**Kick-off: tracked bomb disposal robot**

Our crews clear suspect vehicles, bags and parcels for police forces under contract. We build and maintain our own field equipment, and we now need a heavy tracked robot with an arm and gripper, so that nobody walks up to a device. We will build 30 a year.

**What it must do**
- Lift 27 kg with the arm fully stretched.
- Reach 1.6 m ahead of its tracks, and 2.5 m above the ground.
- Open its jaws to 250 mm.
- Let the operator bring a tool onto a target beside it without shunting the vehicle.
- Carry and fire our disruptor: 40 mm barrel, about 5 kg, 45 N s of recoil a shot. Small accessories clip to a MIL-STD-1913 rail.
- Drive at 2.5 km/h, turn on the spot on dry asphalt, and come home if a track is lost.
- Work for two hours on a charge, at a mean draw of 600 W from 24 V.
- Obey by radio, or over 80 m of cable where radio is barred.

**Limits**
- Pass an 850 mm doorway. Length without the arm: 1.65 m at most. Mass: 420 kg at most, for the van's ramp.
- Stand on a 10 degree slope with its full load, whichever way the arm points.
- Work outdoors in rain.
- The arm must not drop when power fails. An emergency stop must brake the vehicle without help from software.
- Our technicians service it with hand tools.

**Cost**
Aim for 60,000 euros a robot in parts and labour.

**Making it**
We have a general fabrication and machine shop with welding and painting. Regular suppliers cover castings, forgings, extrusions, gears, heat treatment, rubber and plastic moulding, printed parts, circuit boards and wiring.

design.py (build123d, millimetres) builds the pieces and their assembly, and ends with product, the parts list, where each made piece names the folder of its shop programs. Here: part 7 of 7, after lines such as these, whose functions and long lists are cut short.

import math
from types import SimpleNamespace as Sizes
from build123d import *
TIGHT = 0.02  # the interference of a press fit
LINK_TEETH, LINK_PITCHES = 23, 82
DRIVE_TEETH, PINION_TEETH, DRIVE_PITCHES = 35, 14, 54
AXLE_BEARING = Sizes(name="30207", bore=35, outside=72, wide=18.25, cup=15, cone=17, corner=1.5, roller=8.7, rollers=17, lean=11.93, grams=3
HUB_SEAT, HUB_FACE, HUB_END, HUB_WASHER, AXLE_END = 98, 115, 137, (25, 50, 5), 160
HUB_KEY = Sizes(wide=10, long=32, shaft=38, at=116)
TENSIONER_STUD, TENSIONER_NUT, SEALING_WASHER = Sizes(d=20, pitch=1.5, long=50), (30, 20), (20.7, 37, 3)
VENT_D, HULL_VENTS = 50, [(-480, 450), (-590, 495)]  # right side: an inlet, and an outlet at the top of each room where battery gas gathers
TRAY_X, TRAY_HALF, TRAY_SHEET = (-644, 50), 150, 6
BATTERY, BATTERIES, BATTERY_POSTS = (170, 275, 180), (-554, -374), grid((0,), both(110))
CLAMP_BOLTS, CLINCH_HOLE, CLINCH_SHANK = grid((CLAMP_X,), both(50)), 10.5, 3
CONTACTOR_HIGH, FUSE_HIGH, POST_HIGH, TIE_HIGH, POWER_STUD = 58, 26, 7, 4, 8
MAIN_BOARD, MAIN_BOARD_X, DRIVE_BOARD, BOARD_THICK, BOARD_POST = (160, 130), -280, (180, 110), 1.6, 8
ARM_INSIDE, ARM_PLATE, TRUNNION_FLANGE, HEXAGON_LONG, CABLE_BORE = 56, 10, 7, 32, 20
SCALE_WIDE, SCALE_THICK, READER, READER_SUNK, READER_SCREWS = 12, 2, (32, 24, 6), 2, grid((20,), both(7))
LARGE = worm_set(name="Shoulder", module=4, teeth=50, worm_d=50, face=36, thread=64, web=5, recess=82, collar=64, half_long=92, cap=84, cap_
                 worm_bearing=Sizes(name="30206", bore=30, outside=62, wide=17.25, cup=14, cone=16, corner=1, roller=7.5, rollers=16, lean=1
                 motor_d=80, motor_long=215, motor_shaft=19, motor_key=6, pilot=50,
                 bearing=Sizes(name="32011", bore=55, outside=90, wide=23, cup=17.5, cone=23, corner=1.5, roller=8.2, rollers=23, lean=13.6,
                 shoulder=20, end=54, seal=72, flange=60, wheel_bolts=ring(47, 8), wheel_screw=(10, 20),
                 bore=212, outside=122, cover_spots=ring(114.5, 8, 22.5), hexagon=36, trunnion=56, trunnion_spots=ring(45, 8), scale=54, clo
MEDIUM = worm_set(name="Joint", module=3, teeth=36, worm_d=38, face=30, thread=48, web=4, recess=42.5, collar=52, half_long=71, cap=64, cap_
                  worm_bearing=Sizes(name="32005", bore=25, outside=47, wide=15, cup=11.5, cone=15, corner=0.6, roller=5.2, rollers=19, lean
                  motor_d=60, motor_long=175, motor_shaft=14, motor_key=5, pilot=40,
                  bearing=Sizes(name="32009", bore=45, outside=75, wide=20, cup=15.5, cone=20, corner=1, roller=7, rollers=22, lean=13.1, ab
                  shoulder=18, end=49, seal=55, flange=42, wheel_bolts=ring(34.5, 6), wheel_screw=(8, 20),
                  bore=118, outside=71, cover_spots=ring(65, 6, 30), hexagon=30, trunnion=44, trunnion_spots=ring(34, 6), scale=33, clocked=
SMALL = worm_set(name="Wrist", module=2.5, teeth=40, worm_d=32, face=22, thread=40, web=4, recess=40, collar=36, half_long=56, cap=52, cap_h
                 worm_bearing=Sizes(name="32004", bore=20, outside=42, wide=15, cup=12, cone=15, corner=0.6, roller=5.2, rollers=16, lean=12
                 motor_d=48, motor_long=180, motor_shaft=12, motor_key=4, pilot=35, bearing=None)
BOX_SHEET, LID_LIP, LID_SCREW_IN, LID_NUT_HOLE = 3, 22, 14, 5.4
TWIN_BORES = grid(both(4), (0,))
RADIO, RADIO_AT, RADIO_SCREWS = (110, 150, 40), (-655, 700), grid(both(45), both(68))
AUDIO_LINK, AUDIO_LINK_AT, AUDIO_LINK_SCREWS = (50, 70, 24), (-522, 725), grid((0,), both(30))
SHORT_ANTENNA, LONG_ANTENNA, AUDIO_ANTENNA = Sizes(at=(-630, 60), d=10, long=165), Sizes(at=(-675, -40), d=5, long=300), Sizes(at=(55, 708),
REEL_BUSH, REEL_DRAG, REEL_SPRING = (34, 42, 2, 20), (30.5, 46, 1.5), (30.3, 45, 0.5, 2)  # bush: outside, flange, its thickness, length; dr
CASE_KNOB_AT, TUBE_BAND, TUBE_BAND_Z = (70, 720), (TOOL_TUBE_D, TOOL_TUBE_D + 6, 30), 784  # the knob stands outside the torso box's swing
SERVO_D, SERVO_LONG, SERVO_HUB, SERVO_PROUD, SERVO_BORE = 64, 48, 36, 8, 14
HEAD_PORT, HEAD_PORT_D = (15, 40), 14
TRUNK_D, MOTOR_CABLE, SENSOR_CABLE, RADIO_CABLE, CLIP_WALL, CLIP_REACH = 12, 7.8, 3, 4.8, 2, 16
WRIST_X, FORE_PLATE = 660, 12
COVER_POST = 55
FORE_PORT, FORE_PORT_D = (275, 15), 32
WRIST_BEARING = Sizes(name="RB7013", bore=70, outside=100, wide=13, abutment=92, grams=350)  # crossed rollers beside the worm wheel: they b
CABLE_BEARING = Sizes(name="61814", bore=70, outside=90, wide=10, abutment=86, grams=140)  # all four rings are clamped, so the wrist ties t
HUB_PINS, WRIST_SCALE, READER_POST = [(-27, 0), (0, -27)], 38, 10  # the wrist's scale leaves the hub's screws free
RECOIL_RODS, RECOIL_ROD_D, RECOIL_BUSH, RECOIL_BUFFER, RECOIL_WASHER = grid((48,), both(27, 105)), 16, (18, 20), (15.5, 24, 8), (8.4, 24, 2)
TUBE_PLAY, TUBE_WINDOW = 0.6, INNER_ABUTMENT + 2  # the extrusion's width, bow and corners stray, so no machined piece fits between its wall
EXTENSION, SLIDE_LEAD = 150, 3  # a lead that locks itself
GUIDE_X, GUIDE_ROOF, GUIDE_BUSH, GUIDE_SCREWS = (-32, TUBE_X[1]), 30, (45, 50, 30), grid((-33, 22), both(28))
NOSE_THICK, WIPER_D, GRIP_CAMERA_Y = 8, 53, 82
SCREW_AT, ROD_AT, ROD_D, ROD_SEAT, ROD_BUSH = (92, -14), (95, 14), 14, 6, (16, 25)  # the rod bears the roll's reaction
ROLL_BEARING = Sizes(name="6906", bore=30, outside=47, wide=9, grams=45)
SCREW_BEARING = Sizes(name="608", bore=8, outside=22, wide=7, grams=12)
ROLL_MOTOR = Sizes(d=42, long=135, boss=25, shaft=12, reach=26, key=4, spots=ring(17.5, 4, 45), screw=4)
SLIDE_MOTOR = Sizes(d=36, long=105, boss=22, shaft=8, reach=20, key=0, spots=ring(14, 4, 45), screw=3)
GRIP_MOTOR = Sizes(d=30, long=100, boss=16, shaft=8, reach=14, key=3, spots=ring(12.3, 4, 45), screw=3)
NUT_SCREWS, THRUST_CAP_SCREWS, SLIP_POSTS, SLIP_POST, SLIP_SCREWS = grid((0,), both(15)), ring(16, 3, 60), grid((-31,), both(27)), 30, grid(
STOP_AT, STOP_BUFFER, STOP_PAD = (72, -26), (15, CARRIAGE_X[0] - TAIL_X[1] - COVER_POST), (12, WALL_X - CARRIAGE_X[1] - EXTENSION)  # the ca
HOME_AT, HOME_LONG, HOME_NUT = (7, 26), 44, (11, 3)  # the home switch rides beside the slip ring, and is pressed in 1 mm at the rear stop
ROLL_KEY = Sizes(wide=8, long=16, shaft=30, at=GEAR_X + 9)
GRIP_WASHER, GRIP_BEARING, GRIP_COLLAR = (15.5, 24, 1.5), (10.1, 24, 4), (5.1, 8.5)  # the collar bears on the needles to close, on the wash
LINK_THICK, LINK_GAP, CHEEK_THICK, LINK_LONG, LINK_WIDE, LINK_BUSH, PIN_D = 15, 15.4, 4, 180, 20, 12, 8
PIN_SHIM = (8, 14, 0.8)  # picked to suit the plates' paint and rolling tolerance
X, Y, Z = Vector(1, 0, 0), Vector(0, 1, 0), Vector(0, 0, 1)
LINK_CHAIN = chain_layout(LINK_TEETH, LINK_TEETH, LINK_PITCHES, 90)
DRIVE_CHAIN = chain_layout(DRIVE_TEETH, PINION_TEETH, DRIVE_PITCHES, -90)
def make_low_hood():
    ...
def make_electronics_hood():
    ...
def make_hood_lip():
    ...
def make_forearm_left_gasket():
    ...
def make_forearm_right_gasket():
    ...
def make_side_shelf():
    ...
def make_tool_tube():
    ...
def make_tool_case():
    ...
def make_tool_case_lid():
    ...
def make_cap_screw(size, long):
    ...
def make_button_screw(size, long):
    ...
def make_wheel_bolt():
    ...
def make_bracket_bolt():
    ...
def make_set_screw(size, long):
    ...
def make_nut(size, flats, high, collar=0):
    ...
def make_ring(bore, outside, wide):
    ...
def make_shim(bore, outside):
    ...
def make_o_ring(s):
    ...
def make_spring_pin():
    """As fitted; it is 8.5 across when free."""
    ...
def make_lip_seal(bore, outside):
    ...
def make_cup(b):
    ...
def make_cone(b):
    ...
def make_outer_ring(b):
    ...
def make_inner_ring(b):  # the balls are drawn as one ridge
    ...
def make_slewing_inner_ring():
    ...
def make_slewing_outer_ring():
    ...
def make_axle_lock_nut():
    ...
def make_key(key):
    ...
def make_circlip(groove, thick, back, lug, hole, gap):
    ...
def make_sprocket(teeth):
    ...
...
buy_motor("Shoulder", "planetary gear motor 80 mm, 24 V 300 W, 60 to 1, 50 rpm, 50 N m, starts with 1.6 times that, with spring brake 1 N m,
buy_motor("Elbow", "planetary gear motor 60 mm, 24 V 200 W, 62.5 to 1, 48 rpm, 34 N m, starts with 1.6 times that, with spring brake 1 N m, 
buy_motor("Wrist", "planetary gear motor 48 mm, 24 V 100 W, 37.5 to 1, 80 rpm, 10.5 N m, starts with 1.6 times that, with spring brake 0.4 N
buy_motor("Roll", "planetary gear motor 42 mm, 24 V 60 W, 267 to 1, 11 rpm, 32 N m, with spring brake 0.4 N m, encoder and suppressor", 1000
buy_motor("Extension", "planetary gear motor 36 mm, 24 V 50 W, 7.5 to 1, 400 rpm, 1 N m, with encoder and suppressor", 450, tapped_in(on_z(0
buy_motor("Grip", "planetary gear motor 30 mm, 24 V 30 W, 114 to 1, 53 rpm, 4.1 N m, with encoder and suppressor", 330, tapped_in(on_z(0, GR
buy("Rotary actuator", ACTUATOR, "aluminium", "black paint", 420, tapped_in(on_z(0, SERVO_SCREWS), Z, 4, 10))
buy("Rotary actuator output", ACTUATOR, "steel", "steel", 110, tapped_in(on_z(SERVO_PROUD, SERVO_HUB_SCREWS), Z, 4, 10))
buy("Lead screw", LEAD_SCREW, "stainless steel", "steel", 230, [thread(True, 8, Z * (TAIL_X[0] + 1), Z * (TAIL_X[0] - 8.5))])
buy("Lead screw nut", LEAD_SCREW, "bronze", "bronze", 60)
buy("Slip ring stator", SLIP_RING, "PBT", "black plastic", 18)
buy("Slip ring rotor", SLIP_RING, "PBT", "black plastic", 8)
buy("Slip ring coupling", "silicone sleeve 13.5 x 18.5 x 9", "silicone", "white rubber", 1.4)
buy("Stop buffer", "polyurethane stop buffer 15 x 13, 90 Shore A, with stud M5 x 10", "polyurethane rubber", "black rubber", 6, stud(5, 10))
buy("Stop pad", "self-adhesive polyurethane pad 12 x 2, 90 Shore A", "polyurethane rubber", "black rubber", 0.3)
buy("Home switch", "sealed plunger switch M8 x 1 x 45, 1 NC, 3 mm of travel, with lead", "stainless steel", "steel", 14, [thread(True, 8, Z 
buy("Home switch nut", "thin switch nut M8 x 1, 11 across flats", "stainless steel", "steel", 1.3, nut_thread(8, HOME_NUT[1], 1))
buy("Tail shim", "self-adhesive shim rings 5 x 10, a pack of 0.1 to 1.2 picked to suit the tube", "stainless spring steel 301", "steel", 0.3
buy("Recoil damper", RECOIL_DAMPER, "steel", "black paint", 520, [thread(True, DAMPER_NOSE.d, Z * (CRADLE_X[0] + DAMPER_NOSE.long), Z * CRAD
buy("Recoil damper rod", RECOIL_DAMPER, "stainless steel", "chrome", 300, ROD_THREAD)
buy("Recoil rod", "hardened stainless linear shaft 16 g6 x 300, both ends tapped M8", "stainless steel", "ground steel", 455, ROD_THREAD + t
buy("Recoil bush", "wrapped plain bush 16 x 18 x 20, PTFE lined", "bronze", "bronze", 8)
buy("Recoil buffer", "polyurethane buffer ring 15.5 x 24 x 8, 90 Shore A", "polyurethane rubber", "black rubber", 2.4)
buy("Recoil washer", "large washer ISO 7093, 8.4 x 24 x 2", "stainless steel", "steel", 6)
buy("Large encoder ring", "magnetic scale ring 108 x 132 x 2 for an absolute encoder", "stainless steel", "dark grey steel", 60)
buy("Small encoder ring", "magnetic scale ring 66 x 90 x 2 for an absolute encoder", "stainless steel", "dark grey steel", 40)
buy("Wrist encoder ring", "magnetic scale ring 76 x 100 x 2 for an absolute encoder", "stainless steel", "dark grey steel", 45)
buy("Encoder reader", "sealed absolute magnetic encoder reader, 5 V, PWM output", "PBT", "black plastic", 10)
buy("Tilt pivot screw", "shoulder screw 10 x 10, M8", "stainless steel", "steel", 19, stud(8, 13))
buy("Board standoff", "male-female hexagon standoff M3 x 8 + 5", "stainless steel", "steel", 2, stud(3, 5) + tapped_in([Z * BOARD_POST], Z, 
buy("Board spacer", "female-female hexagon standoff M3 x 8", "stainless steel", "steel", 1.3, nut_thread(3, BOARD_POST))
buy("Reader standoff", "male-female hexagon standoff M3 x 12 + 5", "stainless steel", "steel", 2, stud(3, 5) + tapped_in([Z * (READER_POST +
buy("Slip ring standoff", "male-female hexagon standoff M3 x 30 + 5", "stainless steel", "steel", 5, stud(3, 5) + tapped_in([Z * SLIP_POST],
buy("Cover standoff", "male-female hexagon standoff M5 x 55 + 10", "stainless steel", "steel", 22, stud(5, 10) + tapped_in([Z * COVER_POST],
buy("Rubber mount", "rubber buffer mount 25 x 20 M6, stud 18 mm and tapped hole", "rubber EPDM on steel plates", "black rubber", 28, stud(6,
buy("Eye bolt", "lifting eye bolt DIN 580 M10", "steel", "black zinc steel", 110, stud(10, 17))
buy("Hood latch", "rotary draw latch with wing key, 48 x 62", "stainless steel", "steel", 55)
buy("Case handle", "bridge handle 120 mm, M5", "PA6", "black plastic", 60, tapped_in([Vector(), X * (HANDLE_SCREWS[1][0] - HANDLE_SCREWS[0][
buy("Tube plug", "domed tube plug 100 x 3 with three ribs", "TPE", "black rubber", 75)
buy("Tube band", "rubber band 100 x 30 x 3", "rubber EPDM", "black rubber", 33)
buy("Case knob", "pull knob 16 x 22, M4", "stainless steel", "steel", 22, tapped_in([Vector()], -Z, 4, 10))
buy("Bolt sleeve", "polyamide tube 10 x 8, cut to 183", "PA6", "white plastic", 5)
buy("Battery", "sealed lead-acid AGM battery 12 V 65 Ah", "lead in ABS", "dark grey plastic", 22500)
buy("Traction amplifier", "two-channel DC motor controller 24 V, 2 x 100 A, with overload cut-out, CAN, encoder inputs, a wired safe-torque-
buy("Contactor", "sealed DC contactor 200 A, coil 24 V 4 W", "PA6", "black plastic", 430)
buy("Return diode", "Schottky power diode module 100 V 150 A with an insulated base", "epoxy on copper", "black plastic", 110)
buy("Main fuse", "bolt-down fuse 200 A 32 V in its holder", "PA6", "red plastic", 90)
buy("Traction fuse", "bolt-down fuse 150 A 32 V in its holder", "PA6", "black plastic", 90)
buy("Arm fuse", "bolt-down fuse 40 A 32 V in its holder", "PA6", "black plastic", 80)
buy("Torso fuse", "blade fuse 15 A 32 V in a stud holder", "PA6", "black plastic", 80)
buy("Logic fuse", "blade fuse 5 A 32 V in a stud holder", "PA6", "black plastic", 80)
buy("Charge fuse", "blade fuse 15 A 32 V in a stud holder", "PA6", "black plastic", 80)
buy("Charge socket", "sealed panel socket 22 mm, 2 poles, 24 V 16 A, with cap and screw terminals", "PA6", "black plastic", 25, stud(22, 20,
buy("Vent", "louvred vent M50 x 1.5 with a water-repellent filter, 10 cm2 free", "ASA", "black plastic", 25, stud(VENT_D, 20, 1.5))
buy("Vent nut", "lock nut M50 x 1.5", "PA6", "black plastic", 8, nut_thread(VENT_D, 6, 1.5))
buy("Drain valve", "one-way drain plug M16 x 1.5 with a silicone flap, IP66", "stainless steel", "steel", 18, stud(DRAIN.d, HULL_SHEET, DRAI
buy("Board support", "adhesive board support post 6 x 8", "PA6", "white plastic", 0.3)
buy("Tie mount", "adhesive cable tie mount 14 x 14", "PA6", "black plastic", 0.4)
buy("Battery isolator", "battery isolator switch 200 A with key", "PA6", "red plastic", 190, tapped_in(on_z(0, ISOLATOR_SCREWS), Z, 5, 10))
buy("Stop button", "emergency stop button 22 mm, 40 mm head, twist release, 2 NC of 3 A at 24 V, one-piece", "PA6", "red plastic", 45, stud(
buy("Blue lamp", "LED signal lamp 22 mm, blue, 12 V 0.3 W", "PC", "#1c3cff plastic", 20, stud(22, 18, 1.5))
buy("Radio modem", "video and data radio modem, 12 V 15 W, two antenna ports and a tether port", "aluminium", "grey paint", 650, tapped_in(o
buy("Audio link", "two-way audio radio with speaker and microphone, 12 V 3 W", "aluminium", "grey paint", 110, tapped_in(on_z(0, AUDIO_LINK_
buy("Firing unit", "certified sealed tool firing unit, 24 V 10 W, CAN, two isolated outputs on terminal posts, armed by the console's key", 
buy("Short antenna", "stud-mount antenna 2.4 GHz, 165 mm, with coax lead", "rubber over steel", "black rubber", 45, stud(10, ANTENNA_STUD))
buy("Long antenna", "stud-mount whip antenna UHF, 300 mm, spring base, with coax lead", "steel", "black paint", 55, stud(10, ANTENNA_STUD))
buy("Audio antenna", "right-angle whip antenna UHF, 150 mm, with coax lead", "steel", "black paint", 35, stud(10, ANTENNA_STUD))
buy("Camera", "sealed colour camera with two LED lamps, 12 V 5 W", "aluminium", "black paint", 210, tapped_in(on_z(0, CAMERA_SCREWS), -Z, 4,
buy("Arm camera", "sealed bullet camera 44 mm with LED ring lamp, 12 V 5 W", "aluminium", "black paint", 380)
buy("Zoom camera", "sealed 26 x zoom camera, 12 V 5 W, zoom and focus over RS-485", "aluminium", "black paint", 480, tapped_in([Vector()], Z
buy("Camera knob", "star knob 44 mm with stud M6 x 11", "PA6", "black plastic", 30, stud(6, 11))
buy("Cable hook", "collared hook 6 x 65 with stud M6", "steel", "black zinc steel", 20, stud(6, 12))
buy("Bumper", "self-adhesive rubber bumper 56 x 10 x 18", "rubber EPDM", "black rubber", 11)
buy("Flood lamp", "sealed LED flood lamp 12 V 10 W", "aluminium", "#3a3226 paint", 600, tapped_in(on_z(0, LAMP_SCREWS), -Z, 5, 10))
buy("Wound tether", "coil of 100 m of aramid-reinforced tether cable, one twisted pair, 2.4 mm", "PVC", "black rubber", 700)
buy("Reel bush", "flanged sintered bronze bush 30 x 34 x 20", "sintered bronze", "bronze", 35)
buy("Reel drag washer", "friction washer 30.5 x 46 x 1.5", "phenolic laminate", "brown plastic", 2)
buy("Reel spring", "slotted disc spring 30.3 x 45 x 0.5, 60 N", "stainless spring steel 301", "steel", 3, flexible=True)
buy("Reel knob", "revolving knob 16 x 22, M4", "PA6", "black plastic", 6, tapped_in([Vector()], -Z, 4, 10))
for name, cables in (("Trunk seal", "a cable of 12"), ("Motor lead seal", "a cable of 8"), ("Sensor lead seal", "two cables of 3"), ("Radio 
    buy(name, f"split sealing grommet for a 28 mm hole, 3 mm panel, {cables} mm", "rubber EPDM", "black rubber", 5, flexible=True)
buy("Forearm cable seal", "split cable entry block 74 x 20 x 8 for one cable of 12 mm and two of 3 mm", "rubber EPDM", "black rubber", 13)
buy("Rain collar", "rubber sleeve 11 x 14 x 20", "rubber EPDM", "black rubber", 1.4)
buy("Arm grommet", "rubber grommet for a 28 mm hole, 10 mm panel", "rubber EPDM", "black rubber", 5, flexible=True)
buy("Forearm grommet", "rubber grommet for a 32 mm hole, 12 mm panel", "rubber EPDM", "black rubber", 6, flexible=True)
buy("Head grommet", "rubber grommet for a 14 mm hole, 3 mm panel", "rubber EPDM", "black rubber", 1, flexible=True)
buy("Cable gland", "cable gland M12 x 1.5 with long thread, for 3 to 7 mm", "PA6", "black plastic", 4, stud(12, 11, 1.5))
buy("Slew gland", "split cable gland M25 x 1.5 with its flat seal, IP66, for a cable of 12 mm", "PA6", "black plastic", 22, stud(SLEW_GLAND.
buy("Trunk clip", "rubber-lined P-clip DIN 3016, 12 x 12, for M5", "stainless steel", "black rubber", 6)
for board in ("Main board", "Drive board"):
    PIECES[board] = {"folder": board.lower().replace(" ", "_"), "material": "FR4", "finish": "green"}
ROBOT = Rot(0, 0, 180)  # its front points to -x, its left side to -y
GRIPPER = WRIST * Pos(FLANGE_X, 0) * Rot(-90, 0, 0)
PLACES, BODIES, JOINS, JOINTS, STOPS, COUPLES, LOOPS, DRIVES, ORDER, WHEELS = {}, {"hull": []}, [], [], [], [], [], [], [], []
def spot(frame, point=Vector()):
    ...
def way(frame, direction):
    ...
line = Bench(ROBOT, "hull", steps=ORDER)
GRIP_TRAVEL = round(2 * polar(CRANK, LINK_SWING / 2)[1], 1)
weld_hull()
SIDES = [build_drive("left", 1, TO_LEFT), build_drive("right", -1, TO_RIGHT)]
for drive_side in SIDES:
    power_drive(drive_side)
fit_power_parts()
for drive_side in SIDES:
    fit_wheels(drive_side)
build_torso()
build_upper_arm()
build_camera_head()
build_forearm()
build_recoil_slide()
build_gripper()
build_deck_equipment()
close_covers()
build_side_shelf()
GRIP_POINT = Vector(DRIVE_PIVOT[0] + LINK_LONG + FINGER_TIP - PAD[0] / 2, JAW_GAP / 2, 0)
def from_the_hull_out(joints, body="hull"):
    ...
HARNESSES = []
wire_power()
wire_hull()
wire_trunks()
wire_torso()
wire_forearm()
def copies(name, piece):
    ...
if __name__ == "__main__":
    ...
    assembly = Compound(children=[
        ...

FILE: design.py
        *copies("Forearm left gasket", make_forearm_left_gasket()),  # Forearm left gasket
        *copies("Forearm right gasket", make_forearm_right_gasket()),  # Forearm right gasket
        *copies("Low hood", make_low_hood()),  # Low hood
        *copies("Electronics hood", make_electronics_hood()),  # Electronics hood
        *copies("Hood lip", make_hood_lip()),  # Hood lip
        *copies("Side shelf", make_side_shelf()),  # Side shelf
        *copies("Tool tube", make_tool_tube()),  # Tool tube
        *copies("Tool case", make_tool_case()),  # Tool case
        *copies("Tool case lid", make_tool_case_lid()),  # Tool case lid
        *copies("Eye bolt", make_eye_bolt()),  # Eye bolt
        *copies("Eye bolt nut", make_nut(10, 16, 10)),  # Eye bolt nut
        *copies("Tensioner stud, thread lock", make_set_screw(TENSIONER_STUD.d, TENSIONER_STUD.long)),  # Tensioner stud, thread lock
        *copies("Sealing washer", make_ring(*SEALING_WASHER)),  # Sealing washer
        *copies("Tensioner nut", make_nut(TENSIONER_STUD.d, *TENSIONER_NUT)),  # Tensioner nut
        *copies("Vent", make_vent()),  # Vent
        *copies("Vent nut", make_nut(VENT_D, 60, 6)),  # Vent nut
        *copies("Bearing 30207 cup", make_cup(AXLE_BEARING)),  # Bearing 30207 cup
        *copies("Bearing 30207 cone", make_cone(AXLE_BEARING)),  # Bearing 30207 cone
        *copies("Axle seal", make_lip_seal(45, AXLE_BEARING.outside)),  # Axle seal
        *copies("Axle lock nut", make_axle_lock_nut()),  # Axle lock nut
        *copies("Locking assembly", make_locking_assembly()),  # Locking assembly
        *copies("Hub key", make_key(HUB_KEY)),  # Hub key
        *copies("Axle sprocket", make_sprocket(LINK_TEETH)),  # Axle sprocket
        *copies("Drive sprocket", make_sprocket(DRIVE_TEETH)),  # Drive sprocket
        *copies("Shaft circlip", make_circlip(28.6, 1.5, 3.5, 5, 2, 4.2)),  # Shaft circlip
        *copies("Traction gear motor", make_traction_gear_motor()),  # Traction gear motor
        *copies("Traction motor shaft", make_traction_motor_shaft()),  # Traction motor shaft
        *copies("Motor sprocket", make_motor_sprocket()),  # Motor sprocket
        *copies("Pinion washer", make_ring(8.4, 35, 3)),  # Pinion washer
        *copies("Bracket bolt", make_bracket_bolt()),  # Bracket bolt
        *copies("Drive chain", make_chain(DRIVE_CHAIN)),  # Drive chain
        *copies("Axle chain", make_chain(LINK_CHAIN)),  # Axle chain
        *copies("Clinch nut", make_clinch_nut()),  # Clinch nut
        *copies("Traction amplifier", make_traction_amplifier()),  # Traction amplifier
        *copies("Contactor", make_power_unit(50, CONTACTOR_HIGH)),  # Contactor
        *copies("Return diode", make_power_unit(30, FUSE_HIGH)),  # Return diode
        *copies("Main fuse", make_power_unit(30, FUSE_HIGH)),  # Main fuse
        *copies("Traction fuse", make_power_unit(30, FUSE_HIGH)),  # Traction fuse
        *copies("Torso fuse", make_power_unit(30, FUSE_HIGH)),  # Torso fuse
        *copies("Arm fuse", make_power_unit(30, FUSE_HIGH)),  # Arm fuse
        *copies("Logic fuse", make_power_unit(30, FUSE_HIGH)),  # Logic fuse
        *copies("Charge fuse", make_power_unit(30, FUSE_HIGH)),  # Charge fuse
        *copies("Battery isolator", make_battery_isolator()),  # Battery isolator
        *copies("Charge socket", make_charge_socket()),  # Charge socket
        *copies("Panel nut", make_nut(22, 27, 6)),  # Panel nut
        *copies("Battery", make_battery()),  # Battery
        *copies("Bolt sleeve", make_ring(8.1, 10, BATTERY[2] + TRAY_SHEET - CLINCH_SHANK)),  # Bolt sleeve
        *copies("Hub nut", make_nut(24, 36, 15)),  # Hub nut
        *copies("Hub washer", make_ring(*HUB_WASHER)),  # Hub washer
        *copies("Track cord", make_track_cord()),  # Track cord
        *copies("Wheel rim", make_wheel_rim()),  # Wheel rim
        *copies("Tyre", make_tyre()),  # Tyre
        *copies("Wheel bolt", make_wheel_bolt()),  # Wheel bolt
        *copies("Spring pin", make_spring_pin()),  # Spring pin
        *copies("Shoulder worm", make_worm(LARGE)),  # Shoulder worm
        *copies("Shoulder worm wheel", make_worm_wheel(LARGE)),  # Shoulder worm wheel
        *copies("Joint worm", make_worm(MEDIUM)),  # Joint worm
        *copies("Joint worm wheel", make_worm_wheel(MEDIUM)),  # Joint worm wheel
        *copies("Wrist worm", make_worm(SMALL)),  # Wrist worm
        *copies("Wrist worm wheel", make_worm_wheel(SMALL)),  # Wrist worm wheel
        *copies("Joint O-ring", make_o_ring(MEDIUM)),  # Joint O-ring
        *copies("Shim 68 x 75", make_shim(68, 75)),  # Shim 68 x 75
        *copies("Bearing 32009 cup", make_cup(MEDIUM.bearing)),  # Bearing 32009 cup
        *copies("Bearing 32009 cone", make_cone(MEDIUM.bearing)),  # Bearing 32009 cone
        *copies("Joint seal", make_lip_seal(MEDIUM.bearing.bore, MEDIUM.seal)),  # Joint seal
        *copies("Bearing 32005 cup", make_cup(MEDIUM.worm_bearing)),  # Bearing 32005 cup
        *copies("Bearing 32005 cone", make_cone(MEDIUM.worm_bearing)),  # Bearing 32005 cone
        *copies("Shim 40 x 47", make_shim(40, 47)),  # Shim 40 x 47
        *copies("Torso gear motor", make_worm_motor(MEDIUM)),  # Torso gear motor
        *copies("Torso motor shaft", make_worm_motor_shaft(MEDIUM)),  # Torso motor shaft
        *copies("Tie mount", make_tie_mount()),  # Tie mount
        *copies("Hatch screw", make_hatch_screw()),  # Hatch screw
        *copies("Board standoff", make_standoff(3, 5.5, BOARD_POST, 5)),  # Board standoff
        *copies("Slewing inner ring", make_slewing_inner_ring()),  # Slewing inner ring
        *copies("Slewing outer ring", make_slewing_outer_ring()),  # Slewing outer ring
        *copies("Shoulder O-ring", make_o_ring(LARGE)),  # Shoulder O-ring
        *copies("Shim 82 x 90", make_shim(82, 90)),  # Shim 82 x 90
        *copies("Bearing 32011 cup", make_cup(LARGE.bearing)),  # Bearing 32011 cup
        *copies("Bearing 32011 cone", make_cone(LARGE.bearing)),  # Bearing 32011 cone
        *copies("Shoulder seal", make_lip_seal(LARGE.bearing.bore, LARGE.seal)),  # Shoulder seal
        *copies("Bearing 30206 cup", make_cup(LARGE.worm_bearing)),  # Bearing 30206 cup
        *copies("Bearing 30206 cone", make_cone(LARGE.worm_bearing)),  # Bearing 30206 cone
        *copies("Shim 55 x 62", make_shim(55, 62)),  # Shim 55 x 62
        *copies("Shoulder gear motor", make_worm_motor(LARGE)),  # Shoulder gear motor
        *copies("Shoulder motor shaft", make_worm_motor_shaft(LARGE)),  # Shoulder motor shaft
        *copies("Encoder reader", make_encoder_reader()),  # Encoder reader
        *copies("Camera", make_camera()),  # Camera
        *copies("Large encoder ring", make_ring(2 * LARGE.scale, 2 * (LARGE.scale + SCALE_WIDE), SCALE_THICK)),  # Large encoder ring
        *copies("Small encoder ring", make_ring(2 * MEDIUM.scale, 2 * (MEDIUM.scale + SCALE_WIDE), SCALE_THICK)),  # Small encoder ring
        *copies("Arm grommet", make_grommet(ARM_PLATE)),  # Arm grommet
        *copies("Lid nut", make_lid_nut()),  # Lid nut
        *copies("Board spacer", make_nut(3, 5.5, BOARD_POST)),  # Board spacer
        *copies("Trunk seal", make_cable_seal(TRUNK_D)),  # Trunk seal
        *copies("Motor lead seal", make_cable_seal(MOTOR_CABLE)),  # Motor lead seal
        *copies("Sensor lead seal", make_cable_seal(SENSOR_CABLE, TWIN_BORES)),  # Sensor lead seal
        *copies("Radio lead seal", make_cable_seal(RADIO_CABLE)),  # Radio lead seal
        *copies("Forearm cable seal", make_forearm_cable_seal()),  # Forearm cable seal
        *copies("Rain collar", make_ring(SERVO_BORE - 3, SERVO_BORE - 0.1, 20)),  # Rain collar
        *copies("Trunk clip", make_trunk_clip()),  # Trunk clip
        *copies("Board support", make_ring(0, 6, BOARD_POST)),  # Board support
        *copies("Rotary actuator", make_rotary_actuator()),  # Rotary actuator
        *copies("Rotary actuator output", make_rotary_actuator_output()),  # Rotary actuator output
        *copies("Head grommet", make_grommet(BOX_SHEET, HEAD_PORT_D)),  # Head grommet
        *copies("Flood lamp", make_flood_lamp()),  # Flood lamp
        *copies("Zoom camera", make_zoom_camera()),  # Zoom camera
        *copies("Camera knob", make_camera_knob()),  # Camera knob
        *copies("Cable hook", make_cable_hook()),  # Cable hook
        *copies("Bumper", make_bumper()),  # Bumper

        *copies("Tilt pivot screw", make_tilt_pivot_screw()),  # Tilt pivot screw
        *copies("Tilt pivot nut", make_nut(8, 13, 6.8, 2.4)),  # Tilt pivot nut
        *copies("Elbow gear motor", make_worm_motor(MEDIUM)),  # Elbow gear motor
        *copies("Elbow motor shaft", make_worm_motor_shaft(MEDIUM)),  # Elbow motor shaft
        *copies("Spindle bush", make_ring(GUIDE_BUSH[0], GUIDE_BUSH[1] + 2 * TIGHT, GUIDE_BUSH[2])),  # Spindle bush
        *copies("Extension gear motor", make_gear_motor(SLIDE_MOTOR)),  # Extension gear motor
        *copies("Extension motor shaft", make_gear_motor_shaft(SLIDE_MOTOR)),  # Extension motor shaft
        *copies("Spindle wiper", make_lip_seal(GUIDE_BUSH[0] - 0.1, WIPER_D + 2 * TIGHT)),  # Spindle wiper
        *copies("Bearing 6906 outer ring", make_outer_ring(ROLL_BEARING)),  # Bearing 6906 outer ring
        *copies("Bearing 6906 inner ring", make_inner_ring(ROLL_BEARING)),  # Bearing 6906 inner ring
        *copies("Rod bush", make_ring(ROD_D + 0.06, ROD_BUSH[0] + 2 * TIGHT, ROD_BUSH[1])),  # Rod bush
        *copies("Roll gear motor", make_gear_motor(ROLL_MOTOR)),  # Roll gear motor
        *copies("Roll motor shaft", make_gear_motor_shaft(ROLL_MOTOR)),  # Roll motor shaft
        *copies("Lead screw nut", make_lead_screw_nut()),  # Lead screw nut
        *copies("Roll key", make_key(ROLL_KEY)),  # Roll key
        *copies("Slip ring coupling", make_ring(13.5, 18.5, 9)),  # Slip ring coupling
        *copies("Slip ring standoff", make_standoff(3, 5.5, SLIP_POST, 5)),  # Slip ring standoff
        *copies("Slip ring stator", make_slip_ring_stator()),  # Slip ring stator
        *copies("Slip ring rotor", make_ring(0, 14, 36)),  # Slip ring rotor
        *copies("Lead screw", make_lead_screw()),  # Lead screw
        *copies("Bearing 608 outer ring", make_outer_ring(SCREW_BEARING)),  # Bearing 608 outer ring
        *copies("Bearing 608 inner ring", make_inner_ring(SCREW_BEARING)),  # Bearing 608 inner ring
        *copies("Lead screw lock nut", make_nut(8, 13, 4)),  # Lead screw lock nut
        *copies("Stop buffer", make_stop_buffer()),  # Stop buffer
        *copies("Stop pad", make_ring(0, *STOP_PAD)),  # Stop pad
        *copies("Home switch", make_home_switch()),  # Home switch
        *copies("Home switch nut", make_nut(8, *HOME_NUT)),  # Home switch nut
        *copies("Tail shim", make_ring(5.2, 10, TUBE_PLAY)),  # Tail shim
        *copies("Bearing RB7013 outer ring", make_outer_ring(WRIST_BEARING)),  # Bearing RB7013 outer ring
        *copies("Bearing RB7013 inner ring", make_inner_ring(WRIST_BEARING)),  # Bearing RB7013 inner ring
        *copies("Bearing 61814 outer ring", make_outer_ring(CABLE_BEARING)),  # Bearing 61814 outer ring
        *copies("Bearing 61814 inner ring", make_inner_ring(CABLE_BEARING)),  # Bearing 61814 inner ring
        *copies("Shim 70 x 77", make_shim(70, 77)),  # Shim 70 x 77
        *copies("Forearm grommet", make_grommet(FORE_PLATE, FORE_PORT_D)),  # Forearm grommet
        *copies("Wrist encoder ring", make_ring(2 * WRIST_SCALE, 2 * (WRIST_SCALE + SCALE_WIDE), SCALE_THICK)),  # Wrist encoder ring
        *copies("Bearing 32004 cup", make_cup(SMALL.worm_bearing)),  # Bearing 32004 cup
        *copies("Bearing 32004 cone", make_cone(SMALL.worm_bearing)),  # Bearing 32004 cone
        *copies("Shim 36 x 42", make_shim(36, 42)),  # Shim 36 x 42
        *copies("Wrist gear motor", make_worm_motor(SMALL)),  # Wrist gear motor
        *copies("Wrist motor shaft", make_worm_motor_shaft(SMALL)),  # Wrist motor shaft
        *copies("Arm camera", make_arm_camera()),  # Arm camera
        *copies("Firing unit", make_firing_unit()),  # Firing unit
        *copies("Recoil rod", make_recoil_rod()),  # Recoil rod
        *copies("Recoil damper", make_recoil_damper()),  # Recoil damper
        *copies("Recoil damper rod", make_recoil_damper_rod()),  # Recoil damper rod
        *copies("Recoil bush", make_ring(RECOIL_ROD_D + 0.08, RECOIL_BUSH[0] + 2 * TIGHT, RECOIL_BUSH[1])),  # Recoil bush
        *copies("Recoil buffer", make_ring(*RECOIL_BUFFER)),  # Recoil buffer
        *copies("Recoil washer", make_ring(*RECOIL_WASHER)),  # Recoil washer
        *copies("Reader standoff", make_standoff(3, 5.5, READER_POST + READER_SUNK, 5)),  # Reader standoff
        *copies("Grip gear motor", make_gear_motor(GRIP_MOTOR)),  # Grip gear motor
        *copies("Grip motor shaft", make_gear_motor_shaft(GRIP_MOTOR)),  # Grip motor shaft
        *copies("Set screw", make_set_screw(4, 5)),  # Set screw
        *copies("Grip thrust bearing", make_ring(*GRIP_BEARING)),  # Grip thrust bearing
        *copies("Grip thrust washer", make_ring(*GRIP_WASHER)),  # Grip thrust washer
        *copies("Flange dowel", make_ring(0, 6, 16)),  # Flange dowel
        *copies("Link bush", make_ring(PIN_D + 0.02, LINK_BUSH + 2 * TIGHT, LINK_THICK)),  # Link bush
        *copies("Palm nut", make_nut(6, 10, 5.2, 1.8)),  # Palm nut
        *copies("Pin circlip", make_circlip(7.6, 0.8, 1.5, 3.2, 1.2, 1.8)),  # Pin circlip
        *copies("Pin shim", make_ring(*PIN_SHIM)),  # Pin shim
        *copies("Stop button", make_stop_button()),  # Stop button
        *copies("Cable gland", make_cable_gland()),  # Cable gland
        *copies("Gland nut", make_nut(12, 17, 4)),  # Gland nut
        *copies("Rubber mount", make_rubber_mount()),  # Rubber mount
        *copies("Mount nut", make_nut(6, 10, 5.2, 1.8)),  # Mount nut
        *copies("Lid screw", make_lid_screw()),  # Lid screw
        *copies("Radio modem", make_radio_module(RADIO, RADIO_SCREWS)),  # Radio modem
        *copies("Audio link", make_radio_module(AUDIO_LINK, AUDIO_LINK_SCREWS)),  # Audio link
        *copies("Short antenna", make_antenna(SHORT_ANTENNA)),  # Short antenna
        *copies("Antenna nut", make_nut(10, 16, 5)),  # Antenna nut
        *copies("Long antenna", make_antenna(LONG_ANTENNA)),  # Long antenna
        *copies("Audio antenna", make_audio_antenna()),  # Audio antenna
        *copies("Wound tether", make_wound_tether()),  # Wound tether
        *copies("Reel bush", make_reel_bush()),  # Reel bush
        *copies("Reel drag washer", make_ring(*REEL_DRAG)),  # Reel drag washer
        *copies("Reel spring", make_disc_spring(*REEL_SPRING)),  # Reel spring
        *copies("Reel knob", make_knob()),  # Reel knob
        *copies("Cover standoff", make_standoff(5, 8, COVER_POST, 10)),  # Cover standoff
        *copies("Blue lamp", make_blue_lamp()),  # Blue lamp
        *copies("Hood latch", make_hood_latch()),  # Hood latch
        *copies("Tube plug", make_tube_plug()),  # Tube plug
        *copies("Tube band", make_ring(*TUBE_BAND)),  # Tube band
        *copies("Case knob", make_knob()),  # Case knob
        *copies("Case handle", make_case_handle()),  # Case handle
        *copies("Button screw M4x8, thread lock", make_button_screw(4, 8)),  # Button screw M4x8, thread lock
        *copies("Cap screw M8x25, thread lock", make_cap_screw(8, 25)),  # Cap screw M8x25, thread lock
        *copies("Cap screw M8x20, thread lock", make_cap_screw(8, 20)),  # Cap screw M8x20, thread lock
        *copies("Button screw M6x12, thread lock", make_button_screw(6, 12)),  # Button screw M6x12, thread lock
        *copies("Button screw M5x8, thread lock", make_button_screw(5, 8)),  # Button screw M5x8, thread lock
        *copies("Button screw M5x10, thread lock", make_button_screw(5, 10)),  # Button screw M5x10, thread lock
        *copies("Button screw M5x20, thread lock", make_button_screw(5, 20)),  # Button screw M5x20, thread lock
        *copies("Cap screw M8x200, thread lock", make_cap_screw(8, 200)),  # Cap screw M8x200, thread lock
        *copies("Button screw M5x12, thread lock", make_button_screw(5, 12)),  # Button screw M5x12, thread lock
        *copies("Cap screw M6x20, thread lock", make_cap_screw(6, 20)),  # Cap screw M6x20, thread lock
        *copies("Cap screw M6x25, thread lock", make_cap_screw(6, 25)),  # Cap screw M6x25, thread lock
        *copies("Button screw M8x20, thread lock", make_button_screw(8, 20)),  # Button screw M8x20, thread lock
        *copies("Button screw M3x6, thread lock", make_button_screw(3, 6)),  # Button screw M3x6, thread lock
        *copies("Cap screw M10x30, thread lock", make_cap_screw(10, 30)),  # Cap screw M10x30, thread lock
        *copies("Button screw M6x10, thread lock", make_button_screw(6, 10)),  # Button screw M6x10, thread lock
        *copies("Cap screw M10x20, thread lock", make_cap_screw(10, 20)),  # Cap screw M10x20, thread lock
        *copies("Cap screw M8x30, thread lock", make_cap_screw(8, 30)),  # Cap screw M8x30, thread lock
        *copies("Button screw M3x10, thread lock", make_button_screw(3, 10)),  # Button screw M3x10, thread lock
        *copies("Cap screw M12x30, thread lock", make_cap_screw(12, 30)),  # Cap screw M12x30, thread lock
        *copies("Cap screw M10x40, thread lock", make_cap_screw(10, 40)),  # Cap screw M10x40, thread lock
        *copies("Button screw M4x10, thread lock", make_button_screw(4, 10)),  # Button screw M4x10, thread lock
        *copies("Button screw M8x16, thread lock", make_button_screw(8, 16)),  # Button screw M8x16, thread lock
        *copies("Button screw M4x12, thread lock", make_button_screw(4, 12)),  # Button screw M4x12, thread lock
        *copies("Cap screw M5x12, thread lock", make_cap_screw(5, 12)),  # Cap screw M5x12, thread lock
        *copies("Button screw M4x16, thread lock", make_button_screw(4, 16)),  # Button screw M4x16, thread lock
        *copies("Cap screw M4x8, thread lock", make_cap_screw(4, 8)),  # Cap screw M4x8, thread lock
        *copies("Cap screw M4x10, thread lock", make_cap_screw(4, 10)),  # Cap screw M4x10, thread lock
        *copies("Cap screw M8x60, thread lock", make_cap_screw(8, 60)),  # Cap screw M8x60, thread lock
        *copies("Cap screw M8x50, thread lock", make_cap_screw(8, 50)),  # Cap screw M8x50, thread lock
        *copies("Cap screw M5x16, thread lock", make_cap_screw(5, 16)),  # Cap screw M5x16, thread lock
        *copies("Cap screw M5x25, thread lock", make_cap_screw(5, 25)),  # Cap screw M5x25, thread lock
        *copies("Cap screw M6x35, thread lock", make_cap_screw(6, 35)),  # Cap screw M6x35, thread lock
        *copies("Button screw M3x30, thread lock", make_button_screw(3, 30)),  # Button screw M3x30, thread lock
        *copies("Button screw M6x8, thread lock", make_button_screw(6, 8)),  # Button screw M6x8, thread lock
        *copies("Button screw M6x16, thread lock", make_button_screw(6, 16)),  # Button screw M6x16, thread lock
    ])

    product = {
        "name": "Tracked bomb disposal robot",
        "yearly": 30,
        "pieces": PIECES,
        "bodies": BODIES,
        "joins": JOINS,
        "joints": from_the_hull_out(JOINTS),
        "stops": STOPS,
        "couples": COUPLES,
        "loops": LOOPS,
        "drives": DRIVES,
        "tools": [{"on": "Finger pad-1", "at": spot(GRIPPER, GRIP_POINT), "payload_kg": 27}],
        "rolls": {"along": way(ROBOT, X), "wheels": WHEELS},
        "harnesses": HARNESSES,
        "order": ORDER,
        "show": [
            {"move": {"roll": 300, "tether reel": 210}, "seconds": 1},
            {"move": {"shoulder": -40, "elbow": 0, "wrist": 25, "gripper": GRIP_TRAVEL, "camera tilt": -25}, "seconds": 2},
            {"move": {"extension": EXTENSION, "gripper": 8}, "seconds": 1},
            {"move": {"shoulder": 0, "elbow": 25, "wrist": -30, "wrist roll": 90, "torso": 60, "extension": 0, "camera pan": -30, "camera tilt": 0}, "seconds": 2},
        ],
        "spec": {"grams": 398000, "volts": 24, "watts": 600, "run_hours": 2, "use": "vehicle, outdoor"},
    }
